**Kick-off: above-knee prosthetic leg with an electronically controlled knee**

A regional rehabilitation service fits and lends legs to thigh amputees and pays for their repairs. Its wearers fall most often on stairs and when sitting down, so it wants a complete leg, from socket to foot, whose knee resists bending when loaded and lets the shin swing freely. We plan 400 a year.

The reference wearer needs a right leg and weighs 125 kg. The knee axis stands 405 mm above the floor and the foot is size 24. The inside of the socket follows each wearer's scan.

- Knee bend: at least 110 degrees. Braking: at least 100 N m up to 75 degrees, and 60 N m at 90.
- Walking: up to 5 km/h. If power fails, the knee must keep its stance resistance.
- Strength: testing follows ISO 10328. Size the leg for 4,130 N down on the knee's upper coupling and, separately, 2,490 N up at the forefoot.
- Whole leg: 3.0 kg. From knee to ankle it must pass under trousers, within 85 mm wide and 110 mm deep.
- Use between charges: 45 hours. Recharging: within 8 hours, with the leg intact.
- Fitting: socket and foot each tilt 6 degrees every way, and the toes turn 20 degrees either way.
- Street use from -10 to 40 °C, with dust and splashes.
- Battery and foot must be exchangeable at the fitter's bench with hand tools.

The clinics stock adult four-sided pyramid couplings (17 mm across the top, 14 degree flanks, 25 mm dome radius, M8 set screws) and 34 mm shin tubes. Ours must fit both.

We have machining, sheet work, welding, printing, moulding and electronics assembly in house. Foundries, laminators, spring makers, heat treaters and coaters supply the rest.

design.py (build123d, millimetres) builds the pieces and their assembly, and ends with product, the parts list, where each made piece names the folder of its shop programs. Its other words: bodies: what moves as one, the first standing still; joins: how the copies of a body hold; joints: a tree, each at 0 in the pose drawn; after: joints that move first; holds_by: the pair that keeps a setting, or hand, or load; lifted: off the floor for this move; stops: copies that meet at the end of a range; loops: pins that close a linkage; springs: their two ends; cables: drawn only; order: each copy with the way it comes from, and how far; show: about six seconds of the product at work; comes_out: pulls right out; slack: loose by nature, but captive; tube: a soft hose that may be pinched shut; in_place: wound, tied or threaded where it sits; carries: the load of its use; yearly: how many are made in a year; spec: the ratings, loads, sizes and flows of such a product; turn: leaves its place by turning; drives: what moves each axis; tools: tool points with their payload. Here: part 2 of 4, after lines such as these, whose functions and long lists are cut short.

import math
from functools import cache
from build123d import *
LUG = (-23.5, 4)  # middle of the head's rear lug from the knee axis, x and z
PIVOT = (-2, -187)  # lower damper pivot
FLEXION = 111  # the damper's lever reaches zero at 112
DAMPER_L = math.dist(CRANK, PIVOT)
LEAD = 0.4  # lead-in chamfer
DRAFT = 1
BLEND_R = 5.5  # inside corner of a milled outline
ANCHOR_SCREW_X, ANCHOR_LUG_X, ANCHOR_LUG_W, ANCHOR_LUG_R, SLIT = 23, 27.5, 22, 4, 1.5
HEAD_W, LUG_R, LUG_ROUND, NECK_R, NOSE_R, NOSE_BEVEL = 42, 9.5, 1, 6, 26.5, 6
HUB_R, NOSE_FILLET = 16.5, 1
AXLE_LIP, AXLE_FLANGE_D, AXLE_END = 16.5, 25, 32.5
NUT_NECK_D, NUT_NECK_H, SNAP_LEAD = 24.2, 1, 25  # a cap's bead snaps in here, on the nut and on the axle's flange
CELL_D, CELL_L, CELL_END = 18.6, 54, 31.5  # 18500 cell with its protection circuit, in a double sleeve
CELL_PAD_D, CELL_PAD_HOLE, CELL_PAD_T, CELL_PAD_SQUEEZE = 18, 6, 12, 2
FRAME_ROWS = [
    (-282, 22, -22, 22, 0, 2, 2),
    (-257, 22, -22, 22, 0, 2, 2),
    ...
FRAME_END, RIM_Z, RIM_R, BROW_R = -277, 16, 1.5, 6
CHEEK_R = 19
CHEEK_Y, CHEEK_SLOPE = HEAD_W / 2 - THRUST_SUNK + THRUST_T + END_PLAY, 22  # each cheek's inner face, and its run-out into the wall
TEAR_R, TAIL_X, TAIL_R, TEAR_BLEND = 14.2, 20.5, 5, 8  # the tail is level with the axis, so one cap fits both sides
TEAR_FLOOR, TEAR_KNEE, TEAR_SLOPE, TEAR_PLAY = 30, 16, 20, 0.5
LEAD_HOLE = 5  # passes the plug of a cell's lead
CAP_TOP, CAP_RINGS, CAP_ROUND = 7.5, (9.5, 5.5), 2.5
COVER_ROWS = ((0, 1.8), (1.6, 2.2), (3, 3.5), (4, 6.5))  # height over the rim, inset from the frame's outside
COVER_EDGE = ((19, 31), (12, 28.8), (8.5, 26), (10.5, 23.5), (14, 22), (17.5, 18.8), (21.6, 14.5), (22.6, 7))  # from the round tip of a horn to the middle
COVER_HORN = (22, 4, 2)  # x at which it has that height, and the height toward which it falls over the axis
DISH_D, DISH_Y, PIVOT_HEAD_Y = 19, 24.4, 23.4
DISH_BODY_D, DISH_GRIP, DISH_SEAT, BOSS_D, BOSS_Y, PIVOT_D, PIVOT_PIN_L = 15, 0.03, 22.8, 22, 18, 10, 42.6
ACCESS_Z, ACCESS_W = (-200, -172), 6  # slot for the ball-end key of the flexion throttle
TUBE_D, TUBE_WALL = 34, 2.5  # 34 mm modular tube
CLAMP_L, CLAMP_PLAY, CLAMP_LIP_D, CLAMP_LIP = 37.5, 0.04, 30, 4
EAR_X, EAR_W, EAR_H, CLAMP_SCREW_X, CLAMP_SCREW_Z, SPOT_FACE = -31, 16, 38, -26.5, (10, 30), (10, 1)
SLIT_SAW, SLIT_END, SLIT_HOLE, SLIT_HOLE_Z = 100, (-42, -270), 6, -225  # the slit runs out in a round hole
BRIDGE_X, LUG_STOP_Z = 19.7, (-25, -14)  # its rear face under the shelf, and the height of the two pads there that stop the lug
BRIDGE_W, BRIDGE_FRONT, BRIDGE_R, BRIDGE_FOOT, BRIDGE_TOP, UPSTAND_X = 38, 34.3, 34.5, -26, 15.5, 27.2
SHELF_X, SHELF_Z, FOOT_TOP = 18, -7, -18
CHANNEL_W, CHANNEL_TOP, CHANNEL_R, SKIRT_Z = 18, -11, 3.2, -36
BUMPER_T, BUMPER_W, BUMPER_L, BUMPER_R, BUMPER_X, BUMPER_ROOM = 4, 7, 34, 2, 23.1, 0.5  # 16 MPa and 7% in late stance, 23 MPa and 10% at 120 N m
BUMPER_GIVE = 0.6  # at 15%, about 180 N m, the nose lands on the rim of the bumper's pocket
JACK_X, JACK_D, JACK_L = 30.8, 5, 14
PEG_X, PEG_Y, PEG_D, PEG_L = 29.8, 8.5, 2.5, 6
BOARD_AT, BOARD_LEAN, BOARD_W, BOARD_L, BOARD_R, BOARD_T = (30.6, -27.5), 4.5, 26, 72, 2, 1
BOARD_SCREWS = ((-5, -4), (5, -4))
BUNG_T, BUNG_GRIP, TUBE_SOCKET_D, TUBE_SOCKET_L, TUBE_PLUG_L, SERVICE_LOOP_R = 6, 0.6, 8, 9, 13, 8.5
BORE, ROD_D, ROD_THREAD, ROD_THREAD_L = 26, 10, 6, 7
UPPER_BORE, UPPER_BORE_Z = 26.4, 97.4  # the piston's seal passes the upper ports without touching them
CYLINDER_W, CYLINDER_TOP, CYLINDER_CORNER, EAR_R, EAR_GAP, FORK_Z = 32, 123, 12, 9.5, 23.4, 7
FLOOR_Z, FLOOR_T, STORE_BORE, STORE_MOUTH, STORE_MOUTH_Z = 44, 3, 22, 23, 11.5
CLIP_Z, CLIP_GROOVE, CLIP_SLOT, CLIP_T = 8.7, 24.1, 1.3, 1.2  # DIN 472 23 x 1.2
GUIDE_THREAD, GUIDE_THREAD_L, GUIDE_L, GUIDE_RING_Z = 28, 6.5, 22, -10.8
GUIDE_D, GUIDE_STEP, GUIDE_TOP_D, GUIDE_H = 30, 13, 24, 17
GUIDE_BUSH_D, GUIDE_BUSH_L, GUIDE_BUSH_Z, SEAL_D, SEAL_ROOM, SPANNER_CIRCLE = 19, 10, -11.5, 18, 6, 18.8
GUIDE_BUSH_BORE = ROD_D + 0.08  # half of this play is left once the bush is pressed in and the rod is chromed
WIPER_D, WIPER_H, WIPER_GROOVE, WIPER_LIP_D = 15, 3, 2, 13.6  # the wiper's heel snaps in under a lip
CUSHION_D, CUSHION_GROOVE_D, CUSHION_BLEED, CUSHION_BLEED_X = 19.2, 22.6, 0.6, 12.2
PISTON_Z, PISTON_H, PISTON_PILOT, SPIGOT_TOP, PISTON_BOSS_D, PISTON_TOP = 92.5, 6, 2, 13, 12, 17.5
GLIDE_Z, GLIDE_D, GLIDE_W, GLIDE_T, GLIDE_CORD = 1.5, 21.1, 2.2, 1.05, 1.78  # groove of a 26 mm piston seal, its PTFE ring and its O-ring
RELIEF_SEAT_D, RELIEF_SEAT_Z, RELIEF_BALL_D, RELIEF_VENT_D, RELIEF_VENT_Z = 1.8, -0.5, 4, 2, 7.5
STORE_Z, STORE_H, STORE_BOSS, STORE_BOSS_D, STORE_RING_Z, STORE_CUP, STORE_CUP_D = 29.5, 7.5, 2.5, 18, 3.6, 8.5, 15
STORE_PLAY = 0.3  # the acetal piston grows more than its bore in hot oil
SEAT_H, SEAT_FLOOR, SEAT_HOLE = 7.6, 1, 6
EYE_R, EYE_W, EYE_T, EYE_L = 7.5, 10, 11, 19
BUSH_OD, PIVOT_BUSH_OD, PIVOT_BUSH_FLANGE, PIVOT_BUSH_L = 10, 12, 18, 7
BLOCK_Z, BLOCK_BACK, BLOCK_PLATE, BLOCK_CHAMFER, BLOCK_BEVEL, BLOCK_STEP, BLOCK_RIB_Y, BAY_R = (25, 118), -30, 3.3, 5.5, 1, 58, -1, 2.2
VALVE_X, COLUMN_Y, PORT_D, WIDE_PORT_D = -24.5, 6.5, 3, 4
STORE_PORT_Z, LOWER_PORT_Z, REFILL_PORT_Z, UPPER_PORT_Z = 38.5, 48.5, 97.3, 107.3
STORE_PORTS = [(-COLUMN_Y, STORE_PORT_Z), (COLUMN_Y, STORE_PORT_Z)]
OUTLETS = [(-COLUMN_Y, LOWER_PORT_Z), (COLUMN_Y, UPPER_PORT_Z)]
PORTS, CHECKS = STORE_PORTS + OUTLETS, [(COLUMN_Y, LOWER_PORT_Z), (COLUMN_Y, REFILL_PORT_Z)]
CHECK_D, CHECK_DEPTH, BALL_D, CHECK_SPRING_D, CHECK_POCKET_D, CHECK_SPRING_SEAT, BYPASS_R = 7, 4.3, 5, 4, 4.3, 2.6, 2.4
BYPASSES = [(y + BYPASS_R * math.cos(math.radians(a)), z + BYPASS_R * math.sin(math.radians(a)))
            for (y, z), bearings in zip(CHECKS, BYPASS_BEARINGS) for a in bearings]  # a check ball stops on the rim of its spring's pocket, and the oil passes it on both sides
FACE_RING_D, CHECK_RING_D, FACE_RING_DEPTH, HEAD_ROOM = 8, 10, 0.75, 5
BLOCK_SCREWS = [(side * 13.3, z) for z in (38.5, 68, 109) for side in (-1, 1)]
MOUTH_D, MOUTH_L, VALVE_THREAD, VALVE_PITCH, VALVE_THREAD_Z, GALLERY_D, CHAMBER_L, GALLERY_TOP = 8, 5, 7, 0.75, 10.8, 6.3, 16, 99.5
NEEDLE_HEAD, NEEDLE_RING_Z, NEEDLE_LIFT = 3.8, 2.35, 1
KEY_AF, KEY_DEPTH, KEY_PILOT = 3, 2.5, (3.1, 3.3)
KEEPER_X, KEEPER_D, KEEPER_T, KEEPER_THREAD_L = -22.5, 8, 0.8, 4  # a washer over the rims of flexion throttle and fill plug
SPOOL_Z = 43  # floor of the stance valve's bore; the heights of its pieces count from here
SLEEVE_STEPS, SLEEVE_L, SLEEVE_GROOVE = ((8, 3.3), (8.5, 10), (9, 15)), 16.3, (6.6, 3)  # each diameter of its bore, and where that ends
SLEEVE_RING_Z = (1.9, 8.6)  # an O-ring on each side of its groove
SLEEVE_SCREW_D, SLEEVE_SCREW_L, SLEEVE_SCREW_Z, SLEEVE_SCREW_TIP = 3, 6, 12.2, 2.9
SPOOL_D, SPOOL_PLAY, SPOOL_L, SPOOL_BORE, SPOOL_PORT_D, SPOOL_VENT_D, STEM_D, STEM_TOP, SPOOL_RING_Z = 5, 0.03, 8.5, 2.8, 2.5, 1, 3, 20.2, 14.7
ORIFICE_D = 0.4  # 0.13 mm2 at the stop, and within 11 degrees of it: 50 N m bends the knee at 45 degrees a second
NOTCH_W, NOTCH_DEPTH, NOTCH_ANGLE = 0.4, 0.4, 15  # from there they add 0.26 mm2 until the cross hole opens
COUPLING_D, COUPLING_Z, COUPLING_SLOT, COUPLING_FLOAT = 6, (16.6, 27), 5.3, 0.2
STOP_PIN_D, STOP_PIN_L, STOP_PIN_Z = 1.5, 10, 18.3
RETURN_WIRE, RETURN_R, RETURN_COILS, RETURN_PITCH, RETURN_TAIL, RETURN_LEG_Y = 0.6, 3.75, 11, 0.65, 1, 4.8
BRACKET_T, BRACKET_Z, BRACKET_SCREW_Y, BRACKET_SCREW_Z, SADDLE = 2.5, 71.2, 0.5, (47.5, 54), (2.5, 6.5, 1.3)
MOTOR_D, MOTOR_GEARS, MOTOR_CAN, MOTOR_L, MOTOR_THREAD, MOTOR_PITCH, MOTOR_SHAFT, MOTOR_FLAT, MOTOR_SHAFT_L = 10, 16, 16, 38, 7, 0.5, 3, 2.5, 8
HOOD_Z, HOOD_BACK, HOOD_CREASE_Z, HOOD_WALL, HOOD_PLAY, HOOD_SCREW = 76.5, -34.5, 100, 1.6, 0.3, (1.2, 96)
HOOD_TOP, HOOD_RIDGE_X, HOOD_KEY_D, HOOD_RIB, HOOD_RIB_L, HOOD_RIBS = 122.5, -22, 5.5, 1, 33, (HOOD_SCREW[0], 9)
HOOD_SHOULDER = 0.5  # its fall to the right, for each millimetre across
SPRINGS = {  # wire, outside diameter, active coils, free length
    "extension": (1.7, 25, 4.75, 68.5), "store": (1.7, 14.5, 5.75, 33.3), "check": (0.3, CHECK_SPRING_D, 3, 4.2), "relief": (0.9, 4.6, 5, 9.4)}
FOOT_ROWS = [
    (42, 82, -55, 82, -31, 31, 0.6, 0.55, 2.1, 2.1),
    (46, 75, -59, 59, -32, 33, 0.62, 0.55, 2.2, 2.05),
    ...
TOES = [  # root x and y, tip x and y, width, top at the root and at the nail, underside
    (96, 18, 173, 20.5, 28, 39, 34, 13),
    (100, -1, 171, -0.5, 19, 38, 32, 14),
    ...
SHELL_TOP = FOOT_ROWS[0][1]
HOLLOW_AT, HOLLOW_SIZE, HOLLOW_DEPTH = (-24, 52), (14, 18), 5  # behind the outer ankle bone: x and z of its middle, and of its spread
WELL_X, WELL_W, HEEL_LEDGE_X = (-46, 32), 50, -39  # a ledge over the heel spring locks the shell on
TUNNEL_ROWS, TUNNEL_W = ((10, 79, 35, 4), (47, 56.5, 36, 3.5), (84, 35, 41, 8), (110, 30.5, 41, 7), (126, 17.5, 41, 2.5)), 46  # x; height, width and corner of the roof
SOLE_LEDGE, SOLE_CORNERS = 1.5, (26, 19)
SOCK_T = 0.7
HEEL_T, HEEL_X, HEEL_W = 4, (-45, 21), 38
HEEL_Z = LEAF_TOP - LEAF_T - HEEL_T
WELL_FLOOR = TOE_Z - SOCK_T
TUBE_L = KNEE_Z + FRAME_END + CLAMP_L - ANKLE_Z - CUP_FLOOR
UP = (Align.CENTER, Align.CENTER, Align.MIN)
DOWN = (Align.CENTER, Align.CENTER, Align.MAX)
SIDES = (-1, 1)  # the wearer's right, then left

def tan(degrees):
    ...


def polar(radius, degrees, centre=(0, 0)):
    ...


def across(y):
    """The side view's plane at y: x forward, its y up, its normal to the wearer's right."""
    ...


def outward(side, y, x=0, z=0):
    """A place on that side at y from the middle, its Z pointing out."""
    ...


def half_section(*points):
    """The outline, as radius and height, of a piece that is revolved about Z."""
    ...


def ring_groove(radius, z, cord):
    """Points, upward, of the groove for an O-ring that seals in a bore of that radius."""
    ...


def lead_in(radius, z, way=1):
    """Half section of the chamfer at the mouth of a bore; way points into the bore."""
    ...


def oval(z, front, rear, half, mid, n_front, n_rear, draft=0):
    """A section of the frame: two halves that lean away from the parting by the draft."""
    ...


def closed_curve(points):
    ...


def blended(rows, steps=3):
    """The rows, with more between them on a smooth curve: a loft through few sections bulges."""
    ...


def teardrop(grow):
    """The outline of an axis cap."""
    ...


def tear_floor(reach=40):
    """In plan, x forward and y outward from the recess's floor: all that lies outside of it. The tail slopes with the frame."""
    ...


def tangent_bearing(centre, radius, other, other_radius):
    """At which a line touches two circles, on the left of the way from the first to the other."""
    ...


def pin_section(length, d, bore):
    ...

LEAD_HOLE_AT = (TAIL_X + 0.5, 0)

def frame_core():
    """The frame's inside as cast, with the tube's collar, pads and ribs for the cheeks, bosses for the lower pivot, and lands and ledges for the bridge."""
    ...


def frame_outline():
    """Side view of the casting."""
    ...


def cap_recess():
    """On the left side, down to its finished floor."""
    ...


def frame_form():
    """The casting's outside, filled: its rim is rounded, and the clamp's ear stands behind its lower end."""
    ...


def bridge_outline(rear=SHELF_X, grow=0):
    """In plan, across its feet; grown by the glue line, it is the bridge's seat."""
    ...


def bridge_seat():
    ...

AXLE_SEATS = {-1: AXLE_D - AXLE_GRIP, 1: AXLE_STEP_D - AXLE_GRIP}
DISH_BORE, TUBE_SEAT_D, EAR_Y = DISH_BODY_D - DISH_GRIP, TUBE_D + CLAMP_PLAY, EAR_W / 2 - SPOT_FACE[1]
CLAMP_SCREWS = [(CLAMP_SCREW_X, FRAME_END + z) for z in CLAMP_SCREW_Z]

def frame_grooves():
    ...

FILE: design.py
@cache
def make_frame():
    with BuildPart() as frame:
        add(frame_form())
        add(frame_core(), mode=Mode.SUBTRACT)
        add([cap_recess(), cap_recess().mirror(Plane.XZ), *frame_grooves()], mode=Mode.SUBTRACT)
        split(bisect_by=Plane.XY.offset(FRAME_END))
        with Locations(across(0)):  # the cheeks' inner faces
            Cylinder(CHEEK_R + 1, 2 * CHEEK_Y, mode=Mode.SUBTRACT)
        add(bridge_seat(), mode=Mode.SUBTRACT)
        for side in SIDES:
            for place, d, depth in ((outward(side, TEAR_FLOOR), AXLE_SEATS[side], TEAR_FLOOR), (outward(side, DISH_SEAT, *PIVOT), DISH_BORE, DISH_SEAT)):
                with Locations(place):
                    Cylinder(d / 2, depth, align=DOWN, mode=Mode.SUBTRACT)
                revolve(place * lead_in(d / 2, 0, -1), Axis(place), mode=Mode.SUBTRACT)
            with Locations(outward(side, DISH_SEAT, *PIVOT)):
                Cylinder(DISH_D / 2 + 0.1, 5, align=UP, mode=Mode.SUBTRACT)
            with Locations(outward(side, CHEEK_Y - 3, *LEAD_HOLE_AT)):
                Cylinder(LEAD_HOLE / 2, 12, align=UP, mode=Mode.SUBTRACT)
        with Locations((0, 0, FRAME_END)):  # the tube's clamp
            Cylinder(TUBE_SEAT_D / 2, CLAMP_L, align=UP, mode=Mode.SUBTRACT)
        revolve(lead_in(TUBE_SEAT_D / 2, FRAME_END), Axis.Z, mode=Mode.SUBTRACT)
        with BuildSketch(Plane.XZ):
            with Locations((SLIT_END[0], SLIT_END[1] - CLAMP_L / 2)):
                SlotCenterToCenter(CLAMP_L, SLIT_SAW, rotation=90)
        extrude(amount=SLIT / 2, both=True, mode=Mode.SUBTRACT)
        for d, side in ((5.5, 1), (5, -1)):  # clearance in the inner ear, M5 in the outer
            with Locations(*[outward(side, 0, *screw) for screw in CLAMP_SCREWS]):
                Cylinder(d / 2, EAR_W, align=UP, mode=Mode.SUBTRACT)
        with Locations(*[outward(1, EAR_Y, *screw) for screw in CLAMP_SCREWS]):
            Cylinder(SPOT_FACE[0] / 2, EAR_W, align=UP, mode=Mode.SUBTRACT)
        with BuildSketch(Plane.YZ.offset(1 - CLAMP_LIP_D / 2)):
            with Locations((0, SLIT_HOLE_Z)):
                Circle(SLIT_HOLE / 2)
            with Locations((-COLUMN_Y, sum(ACCESS_Z) / 2)):
                SlotOverall(ACCESS_Z[1] - ACCESS_Z[0], ACCESS_W, rotation=90)
        extrude(amount=-40, mode=Mode.SUBTRACT)
    return frame.part


def tube_section():
    r = TUBE_D / 2
    return half_section((r - TUBE_WALL, 0), (r - 0.6, 0), (r, 0.6), (r, TUBE_L - 0.6), (r - 0.6, TUBE_L), (r - TUBE_WALL, TUBE_L))


def make_sensor_tube():
    with BuildPart() as tube:
        revolve(tube_section(), Axis.Z)
    return tube.part


BOARD_SEAT = Plane((BOARD_AT[0], 0, BOARD_AT[1]), x_dir=(0, -1, 0), z_dir=(-1, 0, tan(BOARD_LEAN))).location


def bumper_pocket():
    """Shut all round, with room for the bumper to bulge."""
    with BuildSketch() as pocket:
        with Locations((BUMPER_X, 0)):
            RectangleRounded(BUMPER_W + 2 * BUMPER_ROOM, BUMPER_L + 2 * BUMPER_ROOM, BUMPER_R + BUMPER_ROOM)
    return pocket.sketch


def make_bridge():
    """Stops the knee at both ends, and carries bumper, angle sensor, service socket, board and top cover"""
    with BuildPart() as bridge:
        extrude(Plane.XY.offset(BRIDGE_FOOT) * bridge_outline(), BRIDGE_TOP - BRIDGE_FOOT)  # it stands on the frame's ledges
        chamfer(bridge.edges().group_by(Axis.Z)[0].filter_by(lambda e: e.center().X > SHELF_X + 1), LEAD)
        with BuildSketch(Plane.XY.offset(SKIRT_Z)):
            add(bridge_outline())
            Rectangle(100, CHANNEL_W - 1, mode=Mode.INTERSECT)
        extrude(amount=BRIDGE_FOOT + LEAD - SKIRT_Z)
        with BuildSketch(Plane.XY.offset(FOOT_TOP)):  # the cell's leads run down beside it
            Rectangle(100, 2 * BRIDGE_W)
            Rectangle(100, BRIDGE_W, mode=Mode.SUBTRACT)
        extrude(amount=BRIDGE_TOP - FOOT_TOP, mode=Mode.SUBTRACT)
        with Locations((UPSTAND_X, 0, -BUMPER_GIVE)):  # shelf under the head's nose
            Box(20, 2 * BRIDGE_W, 30, align=(Align.MAX, Align.CENTER, Align.MIN), mode=Mode.SUBTRACT)
        with Locations((BRIDGE_X, 0, SHELF_Z)):  # room under the shelf
            Box(20, 2 * BRIDGE_W, 40, align=(Align.MAX, Align.CENTER, Align.MAX), mode=Mode.SUBTRACT)
        belly, (low, high) = tangent_bearing((0, 0), HUB_R, LUG, LUG_R) + FLEXION, LUG_STOP_Z
        with BuildSketch(Plane.XZ):  # stop for the lug, whose underside lies flat on it at full flexion; the cable channel parts it into two pads
            Polygon(*[(HUB_R / math.cos(math.radians(belly)) - z * tan(belly), z) for z in (high, low)], (BRIDGE_X + 1, low), (BRIDGE_X + 1, high), align=None)
        extrude(amount=BRIDGE_W / 2, both=True)
        extrude(Plane.XY.offset(-BUMPER_T) * bumper_pocket(), BUMPER_T, mode=Mode.SUBTRACT)
        with BuildSketch(Plane(BOARD_SEAT)):  # cable channel; its floor is the board's seat
            with Locations((0, CHANNEL_TOP - BOARD_AT[1])):
                RectangleRounded(CHANNEL_W, 50, CHANNEL_R, align=(Align.CENTER, Align.MAX))
        extrude(amount=20, mode=Mode.SUBTRACT)
        with Locations(BOARD_SEAT):
            with Locations(*BOARD_SCREWS):
                Cylinder(2.5 / 2, 8, align=DOWN, mode=Mode.SUBTRACT)
        with Locations((JACK_X, 0, BRIDGE_TOP)):
            Cylinder(JACK_D / 2 + 0.05, BRIDGE_TOP - CHANNEL_TOP + 7, align=DOWN, mode=Mode.SUBTRACT)
        with Locations((PEG_X, PEG_Y, BRIDGE_TOP), (PEG_X, -PEG_Y, BRIDGE_TOP)):
            Cylinder(PEG_D / 2, PEG_L + 1, align=DOWN, mode=Mode.SUBTRACT)
    return bridge.part


def make_tube_bung():
    """Shuts the tube over its gauges and carries their socket"""
    with BuildPart() as bung:
        with BuildSketch():
            Circle(TUBE_D / 2 - TUBE_WALL + BUNG_GRIP / 2)
            Circle((TUBE_SOCKET_D - BUNG_GRIP) / 2, mode=Mode.SUBTRACT)
        extrude(amount=BUNG_T)
    return bung.part


def make_bumper():
    with BuildPart() as bumper:
        with BuildSketch():
            RectangleRounded(BUMPER_W, BUMPER_L, BUMPER_R)
        extrude(amount=BUMPER_T)
    return bumper.part


def make_top_cover():
    """The soft black cover over the socket for charger and data; its origin is over the knee axis, at the frame's rim."""
    _, front, rear, half, mid, nf, nr = FRAME_ROWS[-1]
    edge = [*COVER_EDGE, *[(x, -y) for x, y in reversed(COVER_EDGE)]]
    with BuildPart() as cover:
        loft([oval(z, front - inset, rear + inset, half - inset / 2 - 0.7, mid, nf, nr) for z, inset in COVER_ROWS])
        with BuildSketch(Plane.XY.offset(-1)):
            with BuildLine():
                Spline(*edge)
                Polyline(edge[-1], (edge[0][0] + 1, -half - 1), (2 * rear, -half - 1), (2 * rear, half + 1), (edge[0][0] + 1, half + 1), edge[0])
            make_face()
        extrude(amount=8, mode=Mode.SUBTRACT)
        with BuildSketch(Plane.XZ):  # its horns run out onto the cheeks
            x, high, low = COVER_HORN
            Polygon((0, low), (2 * x, 2 * high - low), (0, 2 * high - low), align=None)
        extrude(amount=half, both=True, mode=Mode.SUBTRACT)
        extrude(Pos(0, 0, -RIM_Z) * frame_outline(), half, both=True, mode=Mode.SUBTRACT)
        for side in (1, -1):
            core, barb = PEG_D / 2 - 0.05, PEG_D / 2 + 0.2
            peg = half_section((0, 0), (0, -PEG_L), (core - LEAD, -PEG_L), (barb, 1.5 - PEG_L), (core, 1.5 - PEG_L), (barb, 3.5 - PEG_L), (core, 3.5 - PEG_L), (core, 0))
            revolve(Pos(PEG_X, side * PEG_Y) * peg, Axis((PEG_X, side * PEG_Y, 0), (0, 0, 1)))
    return cover.part


def cap_body(wall):
    """The axis cap, or with a wall the room in it, before the frame's floor trims it. Z points out of the frame."""
    r, top, low = TEAR_R - wall, CAP_TOP - wall, -6
    with BuildPart() as body:
        extrude(Plane.XY.offset(low) * teardrop(-wall - low * tan(DRAFT)), CAP_TOP - low, taper=DRAFT)
        with BuildSketch(Plane.XZ):  # the tail falls toward its tip
            Polygon((0, top - 2), (TEAR_R - 0.2, top - 2), (TAIL_X + TAIL_R + 1, top - 6.4), (TAIL_X + TAIL_R + 1, 20), (-20, 20), (-20, top - 2), align=None)
        extrude(amount=20, both=True, mode=Mode.SUBTRACT)
        with BuildSketch(Plane.XZ) as disc:
            Rectangle(r - 0.3, top, align=(Align.MIN, Align.MIN))
            fillet(disc.vertices().sort_by_distance((r, top))[0], CAP_ROUND - wall / 2)
        revolve(axis=Axis.Z)
    return body.part


def make_axis_cap():
    """One over each end of the axle shuts in the cell and its lead."""
    with BuildPart() as cap:
        add(cap_body(0))
        extrude(Plane.XZ * tear_floor(), 20, both=True, mode=Mode.INTERSECT)
        add(cap_body(TEAR_R - AXLE_FLANGE_D / 2 - 0.1), mode=Mode.SUBTRACT)
        tip, root, top = NUT_NECK_D / 2 + 0.05, AXLE_FLANGE_D / 2 + 0.5, NUT_NECK_H - 0.1
        revolve(Rot(0, 0, 50) * half_section((tip + 0.7 * tan(SNAP_LEAD), 0), (root, 0), (root, top), (tip, top), (tip, 0.7)), Axis.Z, 260)  # bead
        for radius in CAP_RINGS:  # rings and a pip on its face
            with Locations((0, 0, CAP_TOP)):
                Torus(radius, 0.4, mode=Mode.SUBTRACT)
        with Locations((0, 0, CAP_TOP + 0.7)):
            Sphere(1.2, mode=Mode.SUBTRACT)
        with Locations((0, 5, CAP_TOP - 1), (0, -5, CAP_TOP - 1)):  # the lead runs between two ribs, which on the right press the cell's pad
            Box(8, 1, CAP_TOP - 1 - (CELL_L + CELL_PAD_T - CELL_PAD_SQUEEZE - CELL_END - TEAR_FLOOR), align=DOWN)
    return cap.part


def make_board():
    with BuildPart() as board:
        with BuildSketch():
            RectangleRounded(BOARD_W, BOARD_L, BOARD_R, align=(Align.CENTER, Align.MAX))
            with Locations(*BOARD_SCREWS):
                Circle(2.7 / 2, mode=Mode.SUBTRACT)
        extrude(amount=BOARD_T)
    return board.part


# ---- Damper

CYLINDER_BACK = -CYLINDER_W / 2
BACK_FACE = Plane((CYLINDER_BACK, 0, 0), x_dir=(0, 1, 0), z_dir=(1, 0, 0))  # where the valve block lies on the cylinder: y across, z up, normal forward
STORE_TOP = FLOOR_Z - FLOOR_T


def cylinder_outline():
    """Side view: the barrel, and the ears round the lower pivot."""
    half = CYLINDER_W / 2
    touch = math.degrees(math.atan2(FORK_Z, half) - math.acos(EAR_R / math.hypot(half, FORK_Z)))
    with BuildSketch() as outline:
        with BuildLine():
            Polyline(polar(EAR_R, touch), (half, FORK_Z), (half, CYLINDER_TOP), (-half, CYLINDER_TOP), (-half, FORK_Z), polar(EAR_R, 180 - touch))
            ThreePointArc(polar(EAR_R, 180 - touch), (0, -EAR_R), polar(EAR_R, touch))
        make_face()
    return outline.sketch


GUIDE_CORE_L = GUIDE_THREAD_L + 2

def make_cylinder():
    half, top, core, mouth = CYLINDER_W / 2, CYLINDER_TOP, GUIDE_THREAD / 2 - 0.5, STORE_MOUTH / 2
    with BuildPart() as cylinder:
        with BuildSketch(Plane.XY.offset(-EAR_R)) as section:
            Rectangle(CYLINDER_W, CYLINDER_W)
            fillet(section.vertices().group_by(Axis.X)[-1], CYLINDER_CORNER)
        extrude(amount=top + EAR_R)
        extrude(Plane.XZ * cylinder_outline(), CYLINDER_W, both=True, mode=Mode.INTERSECT)
        with Locations((0, 0, FORK_Z)):
            Box(2 * CYLINDER_W, EAR_GAP, 2 * EAR_R, align=DOWN, mode=Mode.SUBTRACT)
        # Each step in the two bores is a cone of 30 degrees, which leads a seal in.
        revolve(half_section((0, FLOOR_Z), (BORE / 2, FLOOR_Z), (BORE / 2, UPPER_BORE_Z - (UPPER_BORE - BORE) / 2 / tan(30)), (UPPER_BORE / 2, UPPER_BORE_Z),
                             (UPPER_BORE / 2, top - GUIDE_CORE_L - (core - UPPER_BORE / 2) / tan(30)), (core, top - GUIDE_CORE_L), (core, top - GUIDE_THREAD_L), (GUIDE_THREAD / 2, top - GUIDE_THREAD_L),
                             (GUIDE_THREAD / 2, top), (0, top)), Axis.Z, mode=Mode.SUBTRACT)
        revolve(half_section((0, FORK_Z), (mouth, FORK_Z), (mouth, CLIP_Z), (CLIP_GROOVE / 2, CLIP_Z), (CLIP_GROOVE / 2, CLIP_Z + CLIP_SLOT), (mouth, CLIP_Z + CLIP_SLOT), (mouth, STORE_MOUTH_Z),
                             (STORE_BORE / 2, STORE_MOUTH_Z + (mouth - STORE_BORE / 2) / tan(30)), (STORE_BORE / 2, STORE_TOP), (0, STORE_TOP)), Axis.Z, mode=Mode.SUBTRACT)
        with Locations(across(half)):
            Cylinder(PIVOT_BUSH_OD / 2, CYLINDER_W, align=UP, mode=Mode.SUBTRACT)
        for side in SIDES:
            revolve(outward(side, half) * lead_in(PIVOT_BUSH_OD / 2, 0, -1), Axis.Y, mode=Mode.SUBTRACT)
        with Locations(BACK_FACE):
            for places, d, depth in ((OUTLETS + BYPASSES, PORT_D, 10), (STORE_PORTS, WIDE_PORT_D, 10), (CHECKS, CHECK_POCKET_D, CHECK_SPRING_SEAT), (BLOCK_SCREWS, 2.5, 5.6), (BLOCK_SCREWS, 2.05, 6.6)):
                with Locations(*places):
                    Cylinder(d / 2, depth, align=UP, mode=Mode.SUBTRACT)
    return cylinder.part


CUSHION_PORT_Z = UPPER_PORT_Z - CYLINDER_TOP


def guide_section():
    """The rod guide, which is the cylinder's grey cap; z = 0 is the cylinder's top."""
    r, pilot, thread, cap, crown = ROD_D / 2 + 0.15, UPPER_BORE / 2 - 0.04, GUIDE_THREAD / 2, GUIDE_D / 2, GUIDE_TOP_D / 2
    wiper, seat, low, high = GUIDE_H - WIPER_H, GUIDE_BUSH_Z + GUIDE_BUSH_L, CUSHION_PORT_Z - PORT_D / 2, CUSHION_PORT_Z + PORT_D / 2
    return half_section(
        (CUSHION_D / 2 + LEAD, -GUIDE_L), (pilot - LEAD, -GUIDE_L), (pilot, LEAD - GUIDE_L), (pilot, low), (CUSHION_GROOVE_D / 2, low), (CUSHION_GROOVE_D / 2, high), (pilot, high),
        *ring_groove(UPPER_BORE / 2, GUIDE_RING_Z, 1.5), (pilot, -GUIDE_THREAD_L - 0.1), (thread, 0.7 - GUIDE_THREAD_L), (thread, -2), (thread - 0.8, -2), (thread - 0.8, 0),
        (cap, 0), (cap, GUIDE_STEP - 1.5), (cap - 1.5, GUIDE_STEP), (crown, GUIDE_STEP), (crown, GUIDE_H - 1), (crown - 1, GUIDE_H),
        (WIPER_LIP_D / 2, GUIDE_H), (WIPER_LIP_D / 2, wiper + WIPER_GROOVE), (WIPER_D / 2, wiper + WIPER_GROOVE), (WIPER_D / 2, wiper), (r, wiper),
        (r, seat + SEAL_ROOM), (SEAL_D / 2, seat + SEAL_ROOM), (SEAL_D / 2, seat), (GUIDE_BUSH_D / 2, seat),
        (GUIDE_BUSH_D / 2, GUIDE_BUSH_Z), (CUSHION_D / 2, GUIDE_BUSH_Z - LEAD), (CUSHION_D / 2, LEAD - GUIDE_L))


SPANNER_HOLES, SPANNER_HOLE = [(0, SPANNER_CIRCLE / 2), (0, -SPANNER_CIRCLE / 2)], (2.5, 3)


def make_rod_guide():
    """Oil leaves the upper chamber through its nose. Over the last 12 degrees of extension the piston's spigot plugs the nose, and only the bleed stays open."""
    with BuildPart() as guide:
        revolve(guide_section(), Axis.Z)
        with Locations(Plane.XZ * Pos(0, CUSHION_PORT_Z)):
            Cylinder(PORT_D / 2, GUIDE_D, mode=Mode.SUBTRACT)
        with Locations((CUSHION_BLEED_X, 0, -GUIDE_L)):
            Cylinder(CUSHION_BLEED / 2, GUIDE_L + CUSHION_PORT_Z, align=UP, mode=Mode.SUBTRACT)
        with Locations(*[(x, y, GUIDE_H) for x, y in SPANNER_HOLES]):
            Cylinder(SPANNER_HOLE[0] / 2, SPANNER_HOLE[1], align=DOWN, mode=Mode.SUBTRACT)
    return guide.part


def guide_bush_section():
    return Pos(0, 0, GUIDE_BUSH_L / 2) * pin_section(GUIDE_BUSH_L, GUIDE_BUSH_D + 0.04, GUIDE_BUSH_BORE)


def make_guide_bush():
    with BuildPart() as bush:
        revolve(guide_bush_section(), Axis.Z)
    return bush.part


ROD_L = round(DAMPER_L - EYE_L - PISTON_Z - PISTON_TOP, 1)  # between its shoulders


def rod_section():
    r, thread = ROD_D / 2, ROD_THREAD / 2
    end = [(0, ROD_THREAD_L), (thread - 0.7, ROD_THREAD_L), (thread, ROD_THREAD_L - 0.7), (thread, 2), (thread - 0.7, 2), (thread - 0.7, 0), (r - 0.5, 0), (r, -1.2)]
    return half_section(*[(x, -z) for x, z in end], *[(x, ROD_L + z) for x, z in reversed(end)])


def make_rod():
    with BuildPart() as rod:
        revolve(rod_section(), Axis.Z)
    return rod.part


PISTON_THREAD_Z = PISTON_TOP - ROD_THREAD_L - 1.5


def piston_section():
    r, pilot, spigot, boss, floor = BORE / 2 - 0.04, SPRINGS["extension"][1] / 2 - SPRINGS["extension"][0] - 0.25, CUSHION_D / 2 - 0.04, PISTON_BOSS_D / 2, GLIDE_D / 2
    return half_section((RELIEF_SEAT_D / 2, -PISTON_PILOT), (pilot - LEAD, -PISTON_PILOT), (pilot, LEAD - PISTON_PILOT), (pilot, 0), (r - LEAD, 0), (r, LEAD), (r, GLIDE_Z), (floor, GLIDE_Z), (floor, GLIDE_Z + GLIDE_W),
                        (r, GLIDE_Z + GLIDE_W), (r, PISTON_H - LEAD), (r - LEAD, PISTON_H), (spigot, PISTON_H), (spigot, SPIGOT_TOP - 2), (spigot - LEAD, SPIGOT_TOP), (boss, SPIGOT_TOP), (boss, PISTON_TOP),
                        (ROD_THREAD / 2, PISTON_TOP), (ROD_THREAD / 2, PISTON_THREAD_Z), (2.5, PISTON_THREAD_Z), (2.5, RELIEF_SEAT_Z), (RELIEF_SEAT_D / 2, RELIEF_SEAT_Z))


def make_piston():
    """The relief ball lies in it, and lets oil up past the seal from 160 bar: 180 N m at the straight knee, 170 at 60 degrees, 84 at 90."""
    with BuildPart() as piston:
        revolve(piston_section(), Axis.Z)
        with Locations(Plane.YZ * Pos(0, RELIEF_VENT_Z)):
            Cylinder(RELIEF_VENT_D / 2, BORE / 2, align=UP, mode=Mode.SUBTRACT)
    return piston.part


def eye_outline():
    with BuildSketch() as outline:
        Circle(EYE_R)
        Rectangle(EYE_W, EYE_L, align=(Align.CENTER, Align.MAX))
        fillet(outline.vertices().filter_by_position(Axis.Y, -EYE_R, -1), 6)
    return outline.sketch


def make_rod_eye():
    with BuildPart() as eye:
        extrude(Plane.XZ * eye_outline(), EYE_T / 2, both=True)
        with Locations(across(EYE_T / 2)):
            Cylinder(BUSH_OD / 2, EYE_T, align=UP, mode=Mode.SUBTRACT)
        chamfer(eye.edges().filter_by(GeomType.CIRCLE).filter_by(lambda e: e.is_closed), LEAD)
        with Locations((0, 0, -EYE_L)):
            Cylinder(ROD_THREAD / 2, ROD_THREAD_L + 1.5, align=UP, mode=Mode.SUBTRACT)
            Cylinder(5 / 2, ROD_THREAD_L + 3.2, align=UP, mode=Mode.SUBTRACT)
    return eye.part


def store_piston_section():
    """The accumulator's piston, which gives way for the oil that the rod displaces (7 mm) and for oil from -10 to 115 C."""
    r, cup = (STORE_BORE - STORE_PLAY) / 2, STORE_CUP_D / 2
    return half_section((0, STORE_CUP), (cup, STORE_CUP), (cup, 0), (r - LEAD, 0), (r, LEAD), *[(min(x, r), z) for x, z in ring_groove(STORE_BORE / 2, STORE_RING_Z, 2)], (r, STORE_H - LEAD), (r - LEAD, STORE_H),
                        (STORE_BOSS_D / 2, STORE_H), (STORE_BOSS_D / 2, STORE_H + STORE_BOSS), (0, STORE_H + STORE_BOSS))


def make_accumulator_piston():
    with BuildPart() as piston:
        revolve(store_piston_section(), Axis.Z)
    return piston.part


def spring_seat_section():
    r, cup = STORE_BORE / 2 - 0.05, STORE_CUP_D / 2
    return half_section((SEAT_HOLE / 2, 0), (r, 0), (r, SEAT_H - LEAD), (r - LEAD, SEAT_H), (cup, SEAT_H), (cup, SEAT_FLOOR), (SEAT_HOLE / 2, SEAT_FLOOR))


def make_spring_seat():
    with BuildPart() as seat:
        revolve(spring_seat_section(), Axis.Z)
    return seat.part


def sunk(ball, hole):
    """How far a ball's centre stands from the rim of a hole that it lies on."""
    return math.sqrt(ball ** 2 - hole ** 2) / 2


def inner_d(name):
    return SPRINGS[name][1] - 2 * SPRINGS[name][0]


BALL_X = CYLINDER_BACK - CHECK_DEPTH + sunk(BALL_D, WIDE_PORT_D)  # a check ball on its seat
RELIEF_BALL_Z = PISTON_Z + RELIEF_SEAT_Z + sunk(RELIEF_BALL_D, RELIEF_SEAT_D)
RELIEF_SPRING_Z = RELIEF_BALL_Z + sunk(RELIEF_BALL_D, inner_d("relief"))
SEAT_Z = CLIP_Z + CLIP_T
FITTED = {"extension": PISTON_Z - FLOOR_Z, "store": STORE_Z + STORE_CUP - SEAT_Z - SEAT_FLOOR, "check": CYLINDER_BACK + CHECK_SPRING_SEAT - BALL_X - sunk(BALL_D, inner_d("check")),
          "relief": PISTON_Z + PISTON_TOP - ROD_THREAD_L - RELIEF_SPRING_Z}


def coil_spring(name):
    wire, outer, _, _ = SPRINGS[name]
    with BuildPart() as spring:
        Cylinder(outer / 2, FITTED[name], align=UP)
        Cylinder(outer / 2 - wire, FITTED[name], align=UP, mode=Mode.SUBTRACT)
    return spring.part


def make_extension_spring():
    return coil_spring("extension")


def make_accumulator_spring():
    return coil_spring("store")


def make_check_spring():
    return coil_spring("check")


def make_relief_spring():
    return coil_spring("relief")


# Oil leaves the lower chamber through the stance spool and the flexion throttle, and the upper one through the extension throttle;
# both flows join the accumulator's gallery, which refills the other chamber through its check ball.
FLEXION_PORT = Pos(VALVE_X, -COLUMN_Y, BLOCK_Z[0])
FILL_PORT = Pos(VALVE_X, COLUMN_Y, BLOCK_Z[0])
EXTENSION_PORT = Pos(VALVE_X, COLUMN_Y, BLOCK_Z[1]) * Rot(180, 0, 0)
PLATE_X = CYLINDER_BACK - BLOCK_PLATE
CENTRE_THREAD_L, HOOD_THREAD_L = 5, 4.5
BRACKET_SCREWS = [(BRACKET_SCREW_Y, z) for z in BRACKET_SCREW_Z]
VALVE_SEAT = Pos(VALVE_X, -COLUMN_Y, SPOOL_Z)
SLEEVE_SCREW_SEAT = VALVE_SEAT * outward(-1, SLEEVE_SCREW_TIP, 0, SLEEVE_SCREW_Z)


def valve_bore(depth, seat_depth):
    """Half section of a threaded valve bore; Z runs into the block."""
    return half_section((0, 0), (MOUTH_D / 2 + LEAD, 0), (MOUTH_D / 2, LEAD), (MOUTH_D / 2, MOUTH_L), (VALVE_THREAD / 2, MOUTH_L), (VALVE_THREAD / 2, VALVE_THREAD_Z), (GALLERY_D / 2, VALVE_THREAD_Z),
                        (GALLERY_D / 2, depth), (PORT_D / 2, depth), (PORT_D / 2, seat_depth), (0, seat_depth))


def sleeve_bore():
    """It widens upward by cones, so that the sleeve's rings pass the port and the screw's hole freely."""
    (low, z1), (middle, z2), (high, _) = SLEEVE_STEPS
    return half_section((0, 0), (low / 2, 0), (low / 2, z1), (middle / 2, z1 + (middle - low) / 2 / tan(30)), (middle / 2, z2 - (high - middle) / 2 / tan(30)), (high / 2, z2), (high / 2, SLEEVE_L + 2), (0, SLEEVE_L + 2))


def make_valve_block():
    length = BLOCK_Z[1] - BLOCK_Z[0]
    with BuildPart() as block:
        with BuildSketch(Plane.XY.offset(BLOCK_Z[0])) as section:
            with Locations((CYLINDER_BACK, 0)):
                Rectangle(CYLINDER_BACK - BLOCK_BACK, CYLINDER_W, align=(Align.MAX, Align.CENTER))
            chamfer(section.vertices().group_by(Axis.X)[0], BLOCK_CHAMFER)
        extrude(amount=length)
        chamfer(block.edges().group_by(Axis.Z)[-1].filter_by(lambda e: e.center().X < BLOCK_BACK + BLOCK_CHAMFER), BLOCK_BEVEL)
        with BuildSketch(Plane.YZ.offset(PLATE_X)) as bay:  # the motor's bay
            with Locations((BLOCK_RIB_Y, BLOCK_STEP)):
                Rectangle(CYLINDER_W, length, align=(Align.MAX, Align.MIN))
            fillet(bay.vertices().group_by(Axis.Y)[0].sort_by(Axis.X)[-1], BAY_R)
            with Locations(*[(y + math.copysign(HEAD_ROOM / 2, y), z) for y, z in BLOCK_SCREWS]):
                SlotCenterToCenter(HEAD_ROOM, HEAD_ROOM)
        extrude(amount=-CYLINDER_W, mode=Mode.SUBTRACT)
        with Locations(BACK_FACE):
            for places, d, depth in ((OUTLETS, PORT_D, CYLINDER_BACK - VALVE_X), (STORE_PORTS + CHECKS, WIDE_PORT_D, CYLINDER_BACK - VALVE_X), (PORTS, FACE_RING_D, FACE_RING_DEPTH),
                                     (CHECKS, CHECK_RING_D, FACE_RING_DEPTH), (CHECKS, CHECK_D, CHECK_DEPTH), (BLOCK_SCREWS, 2.7, BLOCK_PLATE)):
                with Locations(*places):
                    Cylinder(d / 2, depth, align=DOWN, mode=Mode.SUBTRACT)
        for port, depth, seat_depth in ((FLEXION_PORT, CHAMBER_L, SPOOL_Z - BLOCK_Z[0] + 1), (EXTENSION_PORT, CHAMBER_L, BLOCK_Z[1] - GALLERY_TOP + 1), (FILL_PORT, GALLERY_TOP - BLOCK_Z[0], GALLERY_TOP - BLOCK_Z[0] + 1)):
            revolve(port * valve_bore(depth, seat_depth), Axis(port), mode=Mode.SUBTRACT)
        revolve(VALVE_SEAT * sleeve_bore(), Axis(VALVE_SEAT), mode=Mode.SUBTRACT)
        with Locations(SLEEVE_SCREW_SEAT):
            Cylinder(SLEEVE_SCREW_D / 2, CYLINDER_W / 2, align=UP, mode=Mode.SUBTRACT)
        with Locations(Plane.YZ.offset(BLOCK_BACK)):
            for places, depth in ((BRACKET_SCREWS, CENTRE_THREAD_L), ([HOOD_SCREW], HOOD_THREAD_L)):
                with Locations(*places):
                    Cylinder(2.5 / 2, depth, align=UP, mode=Mode.SUBTRACT)
                    Cylinder(2.05 / 2, depth + 1, align=UP, mode=Mode.SUBTRACT)
        with Locations((KEEPER_X, 0, BLOCK_Z[0])):
            Cylinder(2.5 / 2, KEEPER_THREAD_L, align=UP, mode=Mode.SUBTRACT)
            Cylinder(2.05 / 2, KEEPER_THREAD_L + 1, align=UP, mode=Mode.SUBTRACT)
    return block.part


NEEDLE_THREAD = (NEEDLE_HEAD + 1.5, VALVE_THREAD_Z - NEEDLE_LIFT - 0.5)


def valve_screw_section(*tip):
    """Head with its O-ring, and thread; Z runs into the block."""
    r, thread, (start, end) = MOUTH_D / 2 - 0.04, VALVE_THREAD / 2, NEEDLE_THREAD
    return half_section((0, 0), (r - 0.3, 0), (r, 0.3), *ring_groove(MOUTH_D / 2, NEEDLE_RING_Z, 1), (r, NEEDLE_HEAD), (thread - 0.6, NEEDLE_HEAD), (thread - 0.6, start), (thread, start), (thread, end - 0.5), (thread - 0.5, end), *tip)


def needle_section():
    seat = CHAMBER_L - NEEDLE_LIFT  # where its cone of 60 degrees is as wide as the seat
    return valve_screw_section((2, NEEDLE_THREAD[1]), (2, seat - 0.5 / tan(30)), (0.75, seat + 0.75 / tan(30)), (0, seat + 0.75 / tan(30)))


def plug_section():
    return valve_screw_section((0, NEEDLE_THREAD[1]))


def socket_headed(section):
    with BuildPart() as screw:
        revolve(section, Axis.Z)
        Cylinder(KEY_PILOT[0] / 2, KEY_PILOT[1], align=UP, mode=Mode.SUBTRACT)
        add(hex_socket(KEY_AF, KEY_DEPTH, KEY_DEPTH), mode=Mode.SUBTRACT)
    return screw.part


def make_swing_throttle():
    return socket_headed(needle_section())


def make_fill_plug():
    return socket_headed(plug_section())


STOP_PIN_REACH = STOP_PIN_L - COUPLING_D / 2  # it is driven flush with the coupling


def stop_angle(gap):
    """At which the stop pin's tip meets a face that far from the valve's axis, from the face's normal."""
    reach, r = STOP_PIN_REACH - 0.1 * STOP_PIN_D, STOP_PIN_D / 2
    return math.degrees(math.acos(gap / math.hypot(reach, r)) + math.atan2(r, reach))


VALVE_REST, VALVE_OPEN = -stop_angle(PLATE_X - VALVE_X), stop_angle(VALVE_X - BLOCK_BACK) - 180  # bearings of the pin, on the block's plate and on the motor's bracket
VALVE_TURN = round(VALVE_REST - VALVE_OPEN, 1)
SPOOL_PORT_Z, SPOOL_VENT_Z = LOWER_PORT_Z - SPOOL_Z, SPOOL_L + SPOOL_VENT_D / 2
COUPLING_SLOT_W, COUPLING_SLOT_X = MOTOR_FLAT + 0.05, (MOTOR_FLAT - MOTOR_SHAFT) / 2
SLEEVE_POCKET = Rot(0, 0, -VALVE_OPEN) * outward(-1, SLEEVE_SCREW_TIP, 0, SLEEVE_SCREW_Z)
STEM_BORE, GLAND_D, GLAND_W = STEM_D + 0.03, STEM_D + 1.72, 1.3


def valve_sleeve_section():
    (foot, body, head), stem, (floor, width) = (d / 2 - 0.015 for d, _ in SLEEVE_STEPS), STEM_BORE / 2, SLEEVE_GROOVE
    low, high, neck, gland = SPOOL_PORT_Z - width / 2, SPOOL_PORT_Z + width / 2, SLEEVE_STEPS[1][1] + 0.2, (SPOOL_RING_Z - GLAND_W / 2, SPOOL_RING_Z + GLAND_W / 2)
    lower, upper = ([(r if x > r - 0.1 else x, z) for x, z in ring_groove(r + 0.015, ring, 1)] for r, ring in zip((foot, body), SLEEVE_RING_Z))
    return half_section((SPOOL_D / 2, 0), (foot - LEAD, 0), (foot, LEAD), *lower, (foot, low), (floor / 2, low), (floor / 2, high), (body, high), *upper, (body, neck), (head, neck), (head, SLEEVE_L),
                        (stem, SLEEVE_L), (stem, gland[1]), (GLAND_D / 2, gland[1]), (GLAND_D / 2, gland[0]), (stem, gland[0]), (stem, SPOOL_L), (SPOOL_D / 2, SPOOL_L))


def make_valve_sleeve():
    """Its groove feeds two opposite ports, so the oil presses the spool to neither side."""
    with BuildPart() as liner:
        revolve(valve_sleeve_section(), Axis.Z)
        with Locations(Plane.YZ * Pos(0, SPOOL_PORT_Z)):
            Cylinder(SPOOL_PORT_D / 2, 2 * SPOOL_D, mode=Mode.SUBTRACT)
        with Locations(SLEEVE_POCKET):
            Cylinder(SLEEVE_SCREW_D / 2 + 0.05, SLEEVE_SCREW_L, align=UP, mode=Mode.SUBTRACT)
    return liner.part


SPOOL_ENDS, SPOOL_BORE_TOP, STEM_HOLE = (0.1, SPOOL_L - 0.05), SPOOL_PORT_Z + SPOOL_PORT_D / 2, STOP_PIN_D + 0.1


def spool_section():
    r, stem, vent, (foot, shoulder) = (SPOOL_D - SPOOL_PLAY) / 2, STEM_D / 2 - 0.015, SPOOL_VENT_D / 2, SPOOL_ENDS
    return half_section((0, SPOOL_VENT_Z + vent), (vent, SPOOL_VENT_Z + vent), (vent, SPOOL_BORE_TOP), (SPOOL_BORE / 2, SPOOL_BORE_TOP), (SPOOL_BORE / 2, foot), (r - 0.3, foot), (r, foot + 0.3),
                        (r, shoulder), (stem, shoulder), (stem, STEM_TOP - 0.7), (stem - LEAD, STEM_TOP), (0, STEM_TOP))


def make_stance_spool():
    """Its cross hole opens the valve for swing, two tapered notches meter stance, and at the stop only a drilled orifice faces a port.
    The shoulder is vented, so only the stem is pushed on."""
    with BuildPart() as spool:
        revolve(spool_section(), Axis.Z)
        with Locations(outward(-1, 0, 0, SPOOL_PORT_Z)):
            Cylinder(ORIFICE_D / 2, SPOOL_D, align=UP, mode=Mode.SUBTRACT)
        for d, z in ((SPOOL_PORT_D, SPOOL_PORT_Z), (SPOOL_VENT_D, SPOOL_VENT_Z), (STEM_HOLE, STOP_PIN_Z)):
            with Locations(Plane.YZ * Pos(0, z)):
                Cylinder(d / 2, 2 * SPOOL_D, mode=Mode.SUBTRACT)
        with BuildSketch(Plane.XY.offset(SPOOL_PORT_Z)):
            with PolarLocations(SPOOL_D / 2 - NOTCH_DEPTH, 2, -NOTCH_ANGLE):
                Rectangle(SPOOL_D, SPOOL_D, align=(Align.MIN, Align.CENTER))
        extrude(amount=NOTCH_W / 2, both=True, mode=Mode.SUBTRACT)
    return spool.part


COUPLING_BORE, COUPLING_BORE_L = STEM_D + 2 * COUPLING_FLOAT, STEM_TOP + 0.3 - COUPLING_Z[0]


def coupling_section():
    r, (low, high) = COUPLING_D / 2, COUPLING_Z
    return half_section((0, low + COUPLING_BORE_L), (COUPLING_BORE / 2, low + COUPLING_BORE_L), (COUPLING_BORE / 2, low), (r, low), (r, high - 0.3), (r - 0.3, high), (0, high))


def make_coupling():
    """It floats: its pin slides in the spool's stem, and the motor's flat in its slot, square to the pin and 1 mm over the floor. The return spring keeps all play on one side."""
    with BuildPart() as coupling:
        revolve(coupling_section(), Axis.Z)
        with Locations(Plane.YZ * Pos(0, STOP_PIN_Z)):
            Cylinder(STOP_PIN_D / 2, 2 * COUPLING_D, mode=Mode.SUBTRACT)
        with Locations((COUPLING_SLOT_X, 0, COUPLING_Z[1])):
            Box(COUPLING_SLOT_W, 2 * COUPLING_D, COUPLING_SLOT, align=DOWN, mode=Mode.SUBTRACT)
    return coupling.part


RETURN_BEND = (STOP_PIN_D + RETURN_WIRE) / 2  # the tail lies against the stop pin, and bends over it into the first coil
RETURN_AHEAD = Vector(*polar(1, VALVE_REST + 90))
RETURN_FOOT = Vector(*polar(RETURN_R, VALVE_REST), STOP_PIN_Z - RETURN_TAIL / 2) - RETURN_AHEAD * RETURN_BEND
RETURN_TIP = Vector(PLATE_X - VALVE_X - RETURN_WIRE / 2, RETURN_LEG_Y)  # the upper leg lies against the block's plate
RETURN_LEG = math.sqrt(RETURN_TIP.length ** 2 - RETURN_R ** 2)
RETURN_SWEEP = 360 * RETURN_COILS + math.degrees(math.atan2(RETURN_TIP.Y, RETURN_TIP.X) - math.atan2(RETURN_LEG, RETURN_R)) - VALVE_REST
RETURN_RISE = math.degrees(math.atan2(RETURN_PITCH, 2 * math.pi * RETURN_R))
RETURN_TOP = STOP_PIN_Z + RETURN_TAIL / 2 + RETURN_BEND + RETURN_PITCH * RETURN_SWEEP / 360 + RETURN_LEG * tan(RETURN_RISE)


def make_return_spring():
    """Shuts the valve to its stance stop whenever the motor lets go. Its origin is on the valve's axis."""
    knee = RETURN_FOOT + (0, 0, RETURN_TAIL)
    bend = Edge.make_three_point_arc(*[knee + RETURN_AHEAD * RETURN_BEND * (1 - c) + (0, 0, RETURN_BEND * s) for c, s in (polar(1, a) for a in (0, 45, 90))])
    coil = Helix(RETURN_PITCH, RETURN_PITCH * RETURN_SWEEP / 360, RETURN_R, center=(0, 0, (bend @ 1).Z), mode=Mode.PRIVATE).rotate(Axis.Z, VALVE_REST)
    with BuildPart() as spring:
        with BuildSketch(Plane(RETURN_FOOT)):
            Circle(RETURN_WIRE / 2)
        sweep(path=Wire([Edge.make_line(RETURN_FOOT, knee), bend]))
        with Locations((0, 0, (bend @ 1).Z - RETURN_WIRE / 2)):
            Cylinder(RETURN_R + RETURN_WIRE / 2 + 0.01, RETURN_PITCH * RETURN_SWEEP / 360 + RETURN_WIRE, align=UP)
            Cylinder(RETURN_R - RETURN_WIRE / 2 - 0.01, RETURN_PITCH * RETURN_SWEEP / 360 + RETURN_WIRE, align=UP, mode=Mode.SUBTRACT)
        with BuildSketch(Plane(coil @ 1, z_dir=coil % 1)):
            Circle(RETURN_WIRE / 2)
        extrude(amount=RETURN_LEG)
    return spring.part


BRACKET_Y, BRACKET_LEG_Y, BRACKET_FOOT, BRACKET_TIP = (-13.5, BLOCK_RIB_Y - 0.4), (-10, 4), BRACKET_SCREW_Z[0] - 4, PLATE_X - 0.4
SADDLE_D = SLEEVE_STEPS[-1][0] + 0.03


def bracket_outline():
    """From behind: y across, z up."""
    (right, left), (leg_right, leg_left), top = BRACKET_Y, BRACKET_LEG_Y, BRACKET_Z + BRACKET_T
    with BuildSketch() as outline:
        Polygon((leg_right, BRACKET_FOOT), (leg_left, BRACKET_FOOT), (leg_left, BLOCK_STEP), (left, BRACKET_Z - 2), (left, top), (right, top), (right, BLOCK_STEP + 2), (leg_right, BLOCK_STEP - 4), align=None)
        fillet(outline.vertices().group_by(Axis.Y)[0], 2)
        for corner in ((left, BRACKET_Z - 2), (leg_right, BLOCK_STEP - 4)):
            fillet(outline.vertices().sort_by_distance(corner)[0], BLEND_R)
    return outline.sketch


def make_motor_bracket():
    """Its saddle sits on the block against the sleeve's head, in line with the motor's thread. Its leg is the valve's open stop."""
    with BuildPart() as bracket:
        extrude(Plane.YZ.offset(BLOCK_BACK) * bracket_outline(), -BRACKET_T)
        with Locations((BLOCK_BACK, BRACKET_Y[0], BRACKET_Z)):
            Box(BRACKET_TIP - BLOCK_BACK, BRACKET_Y[1] - BRACKET_Y[0], BRACKET_T, align=Align.MIN)
        with Locations((BLOCK_BACK, -COLUMN_Y, BLOCK_STEP)):
            Box(*SADDLE, align=(Align.MIN, Align.CENTER, Align.MIN))
        with Locations((VALVE_X, -COLUMN_Y, BLOCK_STEP)):
            Cylinder(SADDLE_D / 2, SADDLE[2], align=UP, mode=Mode.SUBTRACT)
        with Locations((VALVE_X, -COLUMN_Y, BRACKET_Z)):
            Cylinder(MOTOR_THREAD / 2, BRACKET_T, align=UP, mode=Mode.SUBTRACT)
        with Locations(Plane.YZ.offset(BLOCK_BACK)):
            with Locations(*BRACKET_SCREWS):
                Cylinder(2.7 / 2, BRACKET_T, align=DOWN, mode=Mode.SUBTRACT)
    return bracket.part


HOOD_RIM, HOOD_POST_D = CYLINDER_BACK - 0.5, 5


def hood_body(wall):
    """The damper's rear cover, or with a wall the room in it: open in front and below. Its facets follow the block; its back and its shoulder over the motor lean away from the socket of the bent knee."""
    half, top, out = CYLINDER_W / 2, BLOCK_Z[1], HOOD_PLAY + HOOD_WALL
    knee, brow = BLOCK_BACK + BLOCK_CHAMFER, top - BLOCK_BEVEL
    ridge = (HOOD_RIDGE_X, 0, HOOD_TOP - out)
    facets = [(ridge, (-tan(DRAFT), 0, 1)), (ridge, (top - ridge[2], 0, HOOD_RIDGE_X - BLOCK_BACK - BLOCK_BEVEL)), ((BLOCK_BACK, 0, brow), (-1, 0, 1)),
              ((BLOCK_BACK, 0, brow), (HOOD_CREASE_Z - brow, 0, BLOCK_BACK - HOOD_BACK - out)), ((HOOD_BACK + out, 0, top), (-1, 0, 0)), ((BLOCK_BACK, BLOCK_RIB_Y, brow), (-1, -HOOD_SHOULDER, 1))]
    for side in SIDES:
        facets += [((knee, side * half, top), (-tan(DRAFT), side, 0)), ((knee, side * half, brow), (-1, side, 0.1)), ((knee, side * half, brow), (-1, side, math.sqrt(2)))]
    with BuildPart() as body:
        with BuildSketch(Plane.YZ.offset(HOOD_RIM + wall)):
            with Locations((0, HOOD_Z - wall)):
                Rectangle(2 * CYLINDER_W, top, align=(Align.CENTER, Align.MIN))
        extrude(amount=-CYLINDER_W, taper=DRAFT)
        for point, normal in facets:
            split(bisect_by=Plane(point, z_dir=normal).offset(out - wall), keep=Keep.BOTTOM)
    return body.part


def hood_key_hole():
    """For the extension throttle's key."""
    with BuildPart() as hole:
        with Locations((VALVE_X, COLUMN_Y, BLOCK_Z[1] - 1)):
            Cylinder(HOOD_KEY_D / 2, HOOD_TOP + 20 - BLOCK_Z[1], align=UP)
    return hole.part

def make_damper_cover():
    with BuildPart() as cover:
        add(hood_body(0))
        add(hood_body(HOOD_WALL), mode=Mode.SUBTRACT)
        with BuildPart():
            with BuildSketch(Plane.YZ.offset(BLOCK_BACK)):  # two ribs stiffen its back, and lie on the block
                with Locations(*[(y, HOOD_Z + 1) for y in HOOD_RIBS]):
                    Rectangle(HOOD_RIB, HOOD_RIB_L, align=(Align.CENTER, Align.MIN))
            extrude(amount=HOOD_BACK - BLOCK_BACK, taper=-DRAFT)
            with BuildSketch(Plane.YZ.offset(HOOD_RIDGE_X)):  # a third, over the throttle's rim, keeps that from being screwed out
                with Locations((COLUMN_Y - HOOD_KEY_D / 2 - 0.3, BLOCK_Z[1] + 0.5)):
                    Rectangle(HOOD_RIB, HOOD_TOP - BLOCK_Z[1], align=(Align.MAX, Align.MIN))
            extrude(amount=HOOD_BACK - HOOD_RIDGE_X, taper=-DRAFT)
            add(hood_body(HOOD_WALL / 2), mode=Mode.INTERSECT)
        with BuildSketch(Plane.YZ.offset(BLOCK_BACK)):  # a post for its screw
            with Locations(HOOD_SCREW):
                Circle(HOOD_POST_D / 2)
        extrude(amount=HOOD_BACK + HOOD_WALL - BLOCK_BACK, taper=-DRAFT)
        with Locations(Plane.YZ.offset(HOOD_BACK) * Pos(*HOOD_SCREW)):
            Cylinder(2.7 / 2, BLOCK_BACK - HOOD_BACK, align=UP, mode=Mode.SUBTRACT)
        add(hood_key_hole(), mode=Mode.SUBTRACT)
    return cover.part


# ---- Foot

def foot_section(x0, z0, x1, z1, outer, inner, wide_outer, wide_inner, n_top, n_sole):
    """A section in the plane from the instep to the sole; the planes fan out from level at the ankle to upright at the toes."""
    points = []
    for k in range(24):
        c, s = polar(1, 180 + 15 * k)
        n = n_top if c > 0 else n_sole
        out = (abs(c) ** n + abs(s) ** n) ** (-1 / n)
        wide = (wide_outer + wide_inner + (wide_inner - wide_outer) * out * s) / 2
        share = wide - out * c * (wide if c > 0 else 1 - wide)
        x, z = x0 + (x1 - x0) * share, z0 + (z1 - z0) * share
        hollow = HOLLOW_DEPTH * math.exp(-sum(((v - middle) / spread) ** 2 for v, middle, spread in zip((x, z), HOLLOW_AT, HOLLOW_SIZE))) * (s < 0)
        points.append((x, (outer + inner + (inner - outer) * out * s) / 2 + hollow, z))
    return Face(closed_curve(points))


def toe(x0, y0, x1, y1, width, root_top, top, under):
    length, middle = math.hypot(x1 - x0, y1 - y0), (top + under) / 2
    along = Pos(x0, y0) * Rot(0, 0, math.degrees(math.atan2(y1 - y0, x1 - x0)))
    end = 0.6 * width
    rows = [(t * (length - end), width * (1 - 0.25 * (1 - t) ** 4), root_top + (top - root_top) * t, under - 3 * (1 - t * t)) for t in (k / 12 for k in range(12))]
    rows += [(length - end * (1 - math.sin(a)), width * math.cos(a), middle + (top - middle) * math.cos(a), middle + (under - middle) * math.cos(a)) for a in map(math.radians, range(0, 85, 12))]
    with BuildPart() as body:
        loft([along * foot_section(x, high, x, low, -w / 2, w / 2, 0.5, 0.5, 2.4, 2.4) for x, w, high, low in rows])
        nail = Plane(along * Pos(length - 0.5 * width, 0, top - 0.07 * width - 0.3) * Rot(0, 12, 0))
        for height, flare in ((0, 0), (5, 2)):
            with BuildSketch(nail.offset(height)):
                Ellipse(0.38 * width + flare, 0.33 * width + flare)
        loft(mode=Mode.SUBTRACT)
    return body.part


@cache
def foot_skin():
    with BuildPart() as skin:
        loft([foot_section(*row) for row in blended(FOOT_ROWS[::-1])])
        split(bisect_by=Plane.XY)  # heel and ball are flat
        for row in TOES:
            add(toe(*row))
    return skin.part


@cache
def foot_room(inset=0):
    """The well under the ankle and the tunnel to the ball of the foot."""
    floor, w, tip = WELL_FLOOR + inset, WELL_W - 2 * inset, TUNNEL_ROWS[-1][0] - inset
    with BuildPart() as room:
        for x, roof, width, radius in TUNNEL_ROWS:
            with BuildSketch(Plane.YZ.offset(x)) as section:
                Polygon((inset - TUNNEL_W / 2, floor), (TUNNEL_W / 2 - inset, floor), (width / 2 - inset, roof - inset), (inset - width / 2, roof - inset), align=None)
                fillet(section.vertices().group_by(Axis.Y)[-1], radius - inset)
        loft(ruled=True)
        with BuildSketch():
            with Locations((tip - 0.5, 0)):
                RectangleRounded(2 * tip, WELL_W, 15 - inset, align=(Align.MAX, Align.CENTER))
        extrude(amount=SHELL_TOP, mode=Mode.INTERSECT)
        for rear, top in ((WELL_X[0], HEEL_Z + HEEL_T + 2 * SOCK_T - inset), (HEEL_LEDGE_X, SHELL_TOP + 1 + inset)):
            with BuildSketch(Plane.XY.offset(floor)):
                with Locations(((rear + WELL_X[1]) / 2, 0)):
                    SlotOverall(WELL_X[1] - rear - 2 * inset, w)
            extrude(amount=top - floor)
    return room.part


def sole_opening():
    """The window under the springs that the mould's core leaves by, with a ledge all round."""
    rear, front, width = WELL_X[0] - SOLE_LEDGE, TUNNEL_ROWS[-1][0] + SOLE_LEDGE, WELL_W + 2 * SOLE_LEDGE
    with BuildPart() as opening:
        with BuildSketch(Plane.XY.offset(WELL_FLOOR)) as outline:
            with Locations((rear, 0)):
                Rectangle(front - rear, width, align=(Align.MIN, Align.CENTER))
            for end, corner in zip((0, -1), SOLE_CORNERS):
                fillet(outline.vertices().group_by(Axis.X)[end], corner)
        extrude(amount=-WELL_FLOOR - 2, taper=-2 * DRAFT)
    return opening.part


def make_foot_shell():
    with BuildPart() as shell:
        add(foot_skin())
        add(foot_room(), mode=Mode.SUBTRACT)
        add(sole_opening(), mode=Mode.SUBTRACT)
    return shell.part


def make_sole():
    with BuildPart() as sole:
        add(foot_skin())
        add(sole_opening(), mode=Mode.INTERSECT)
    return sole.part
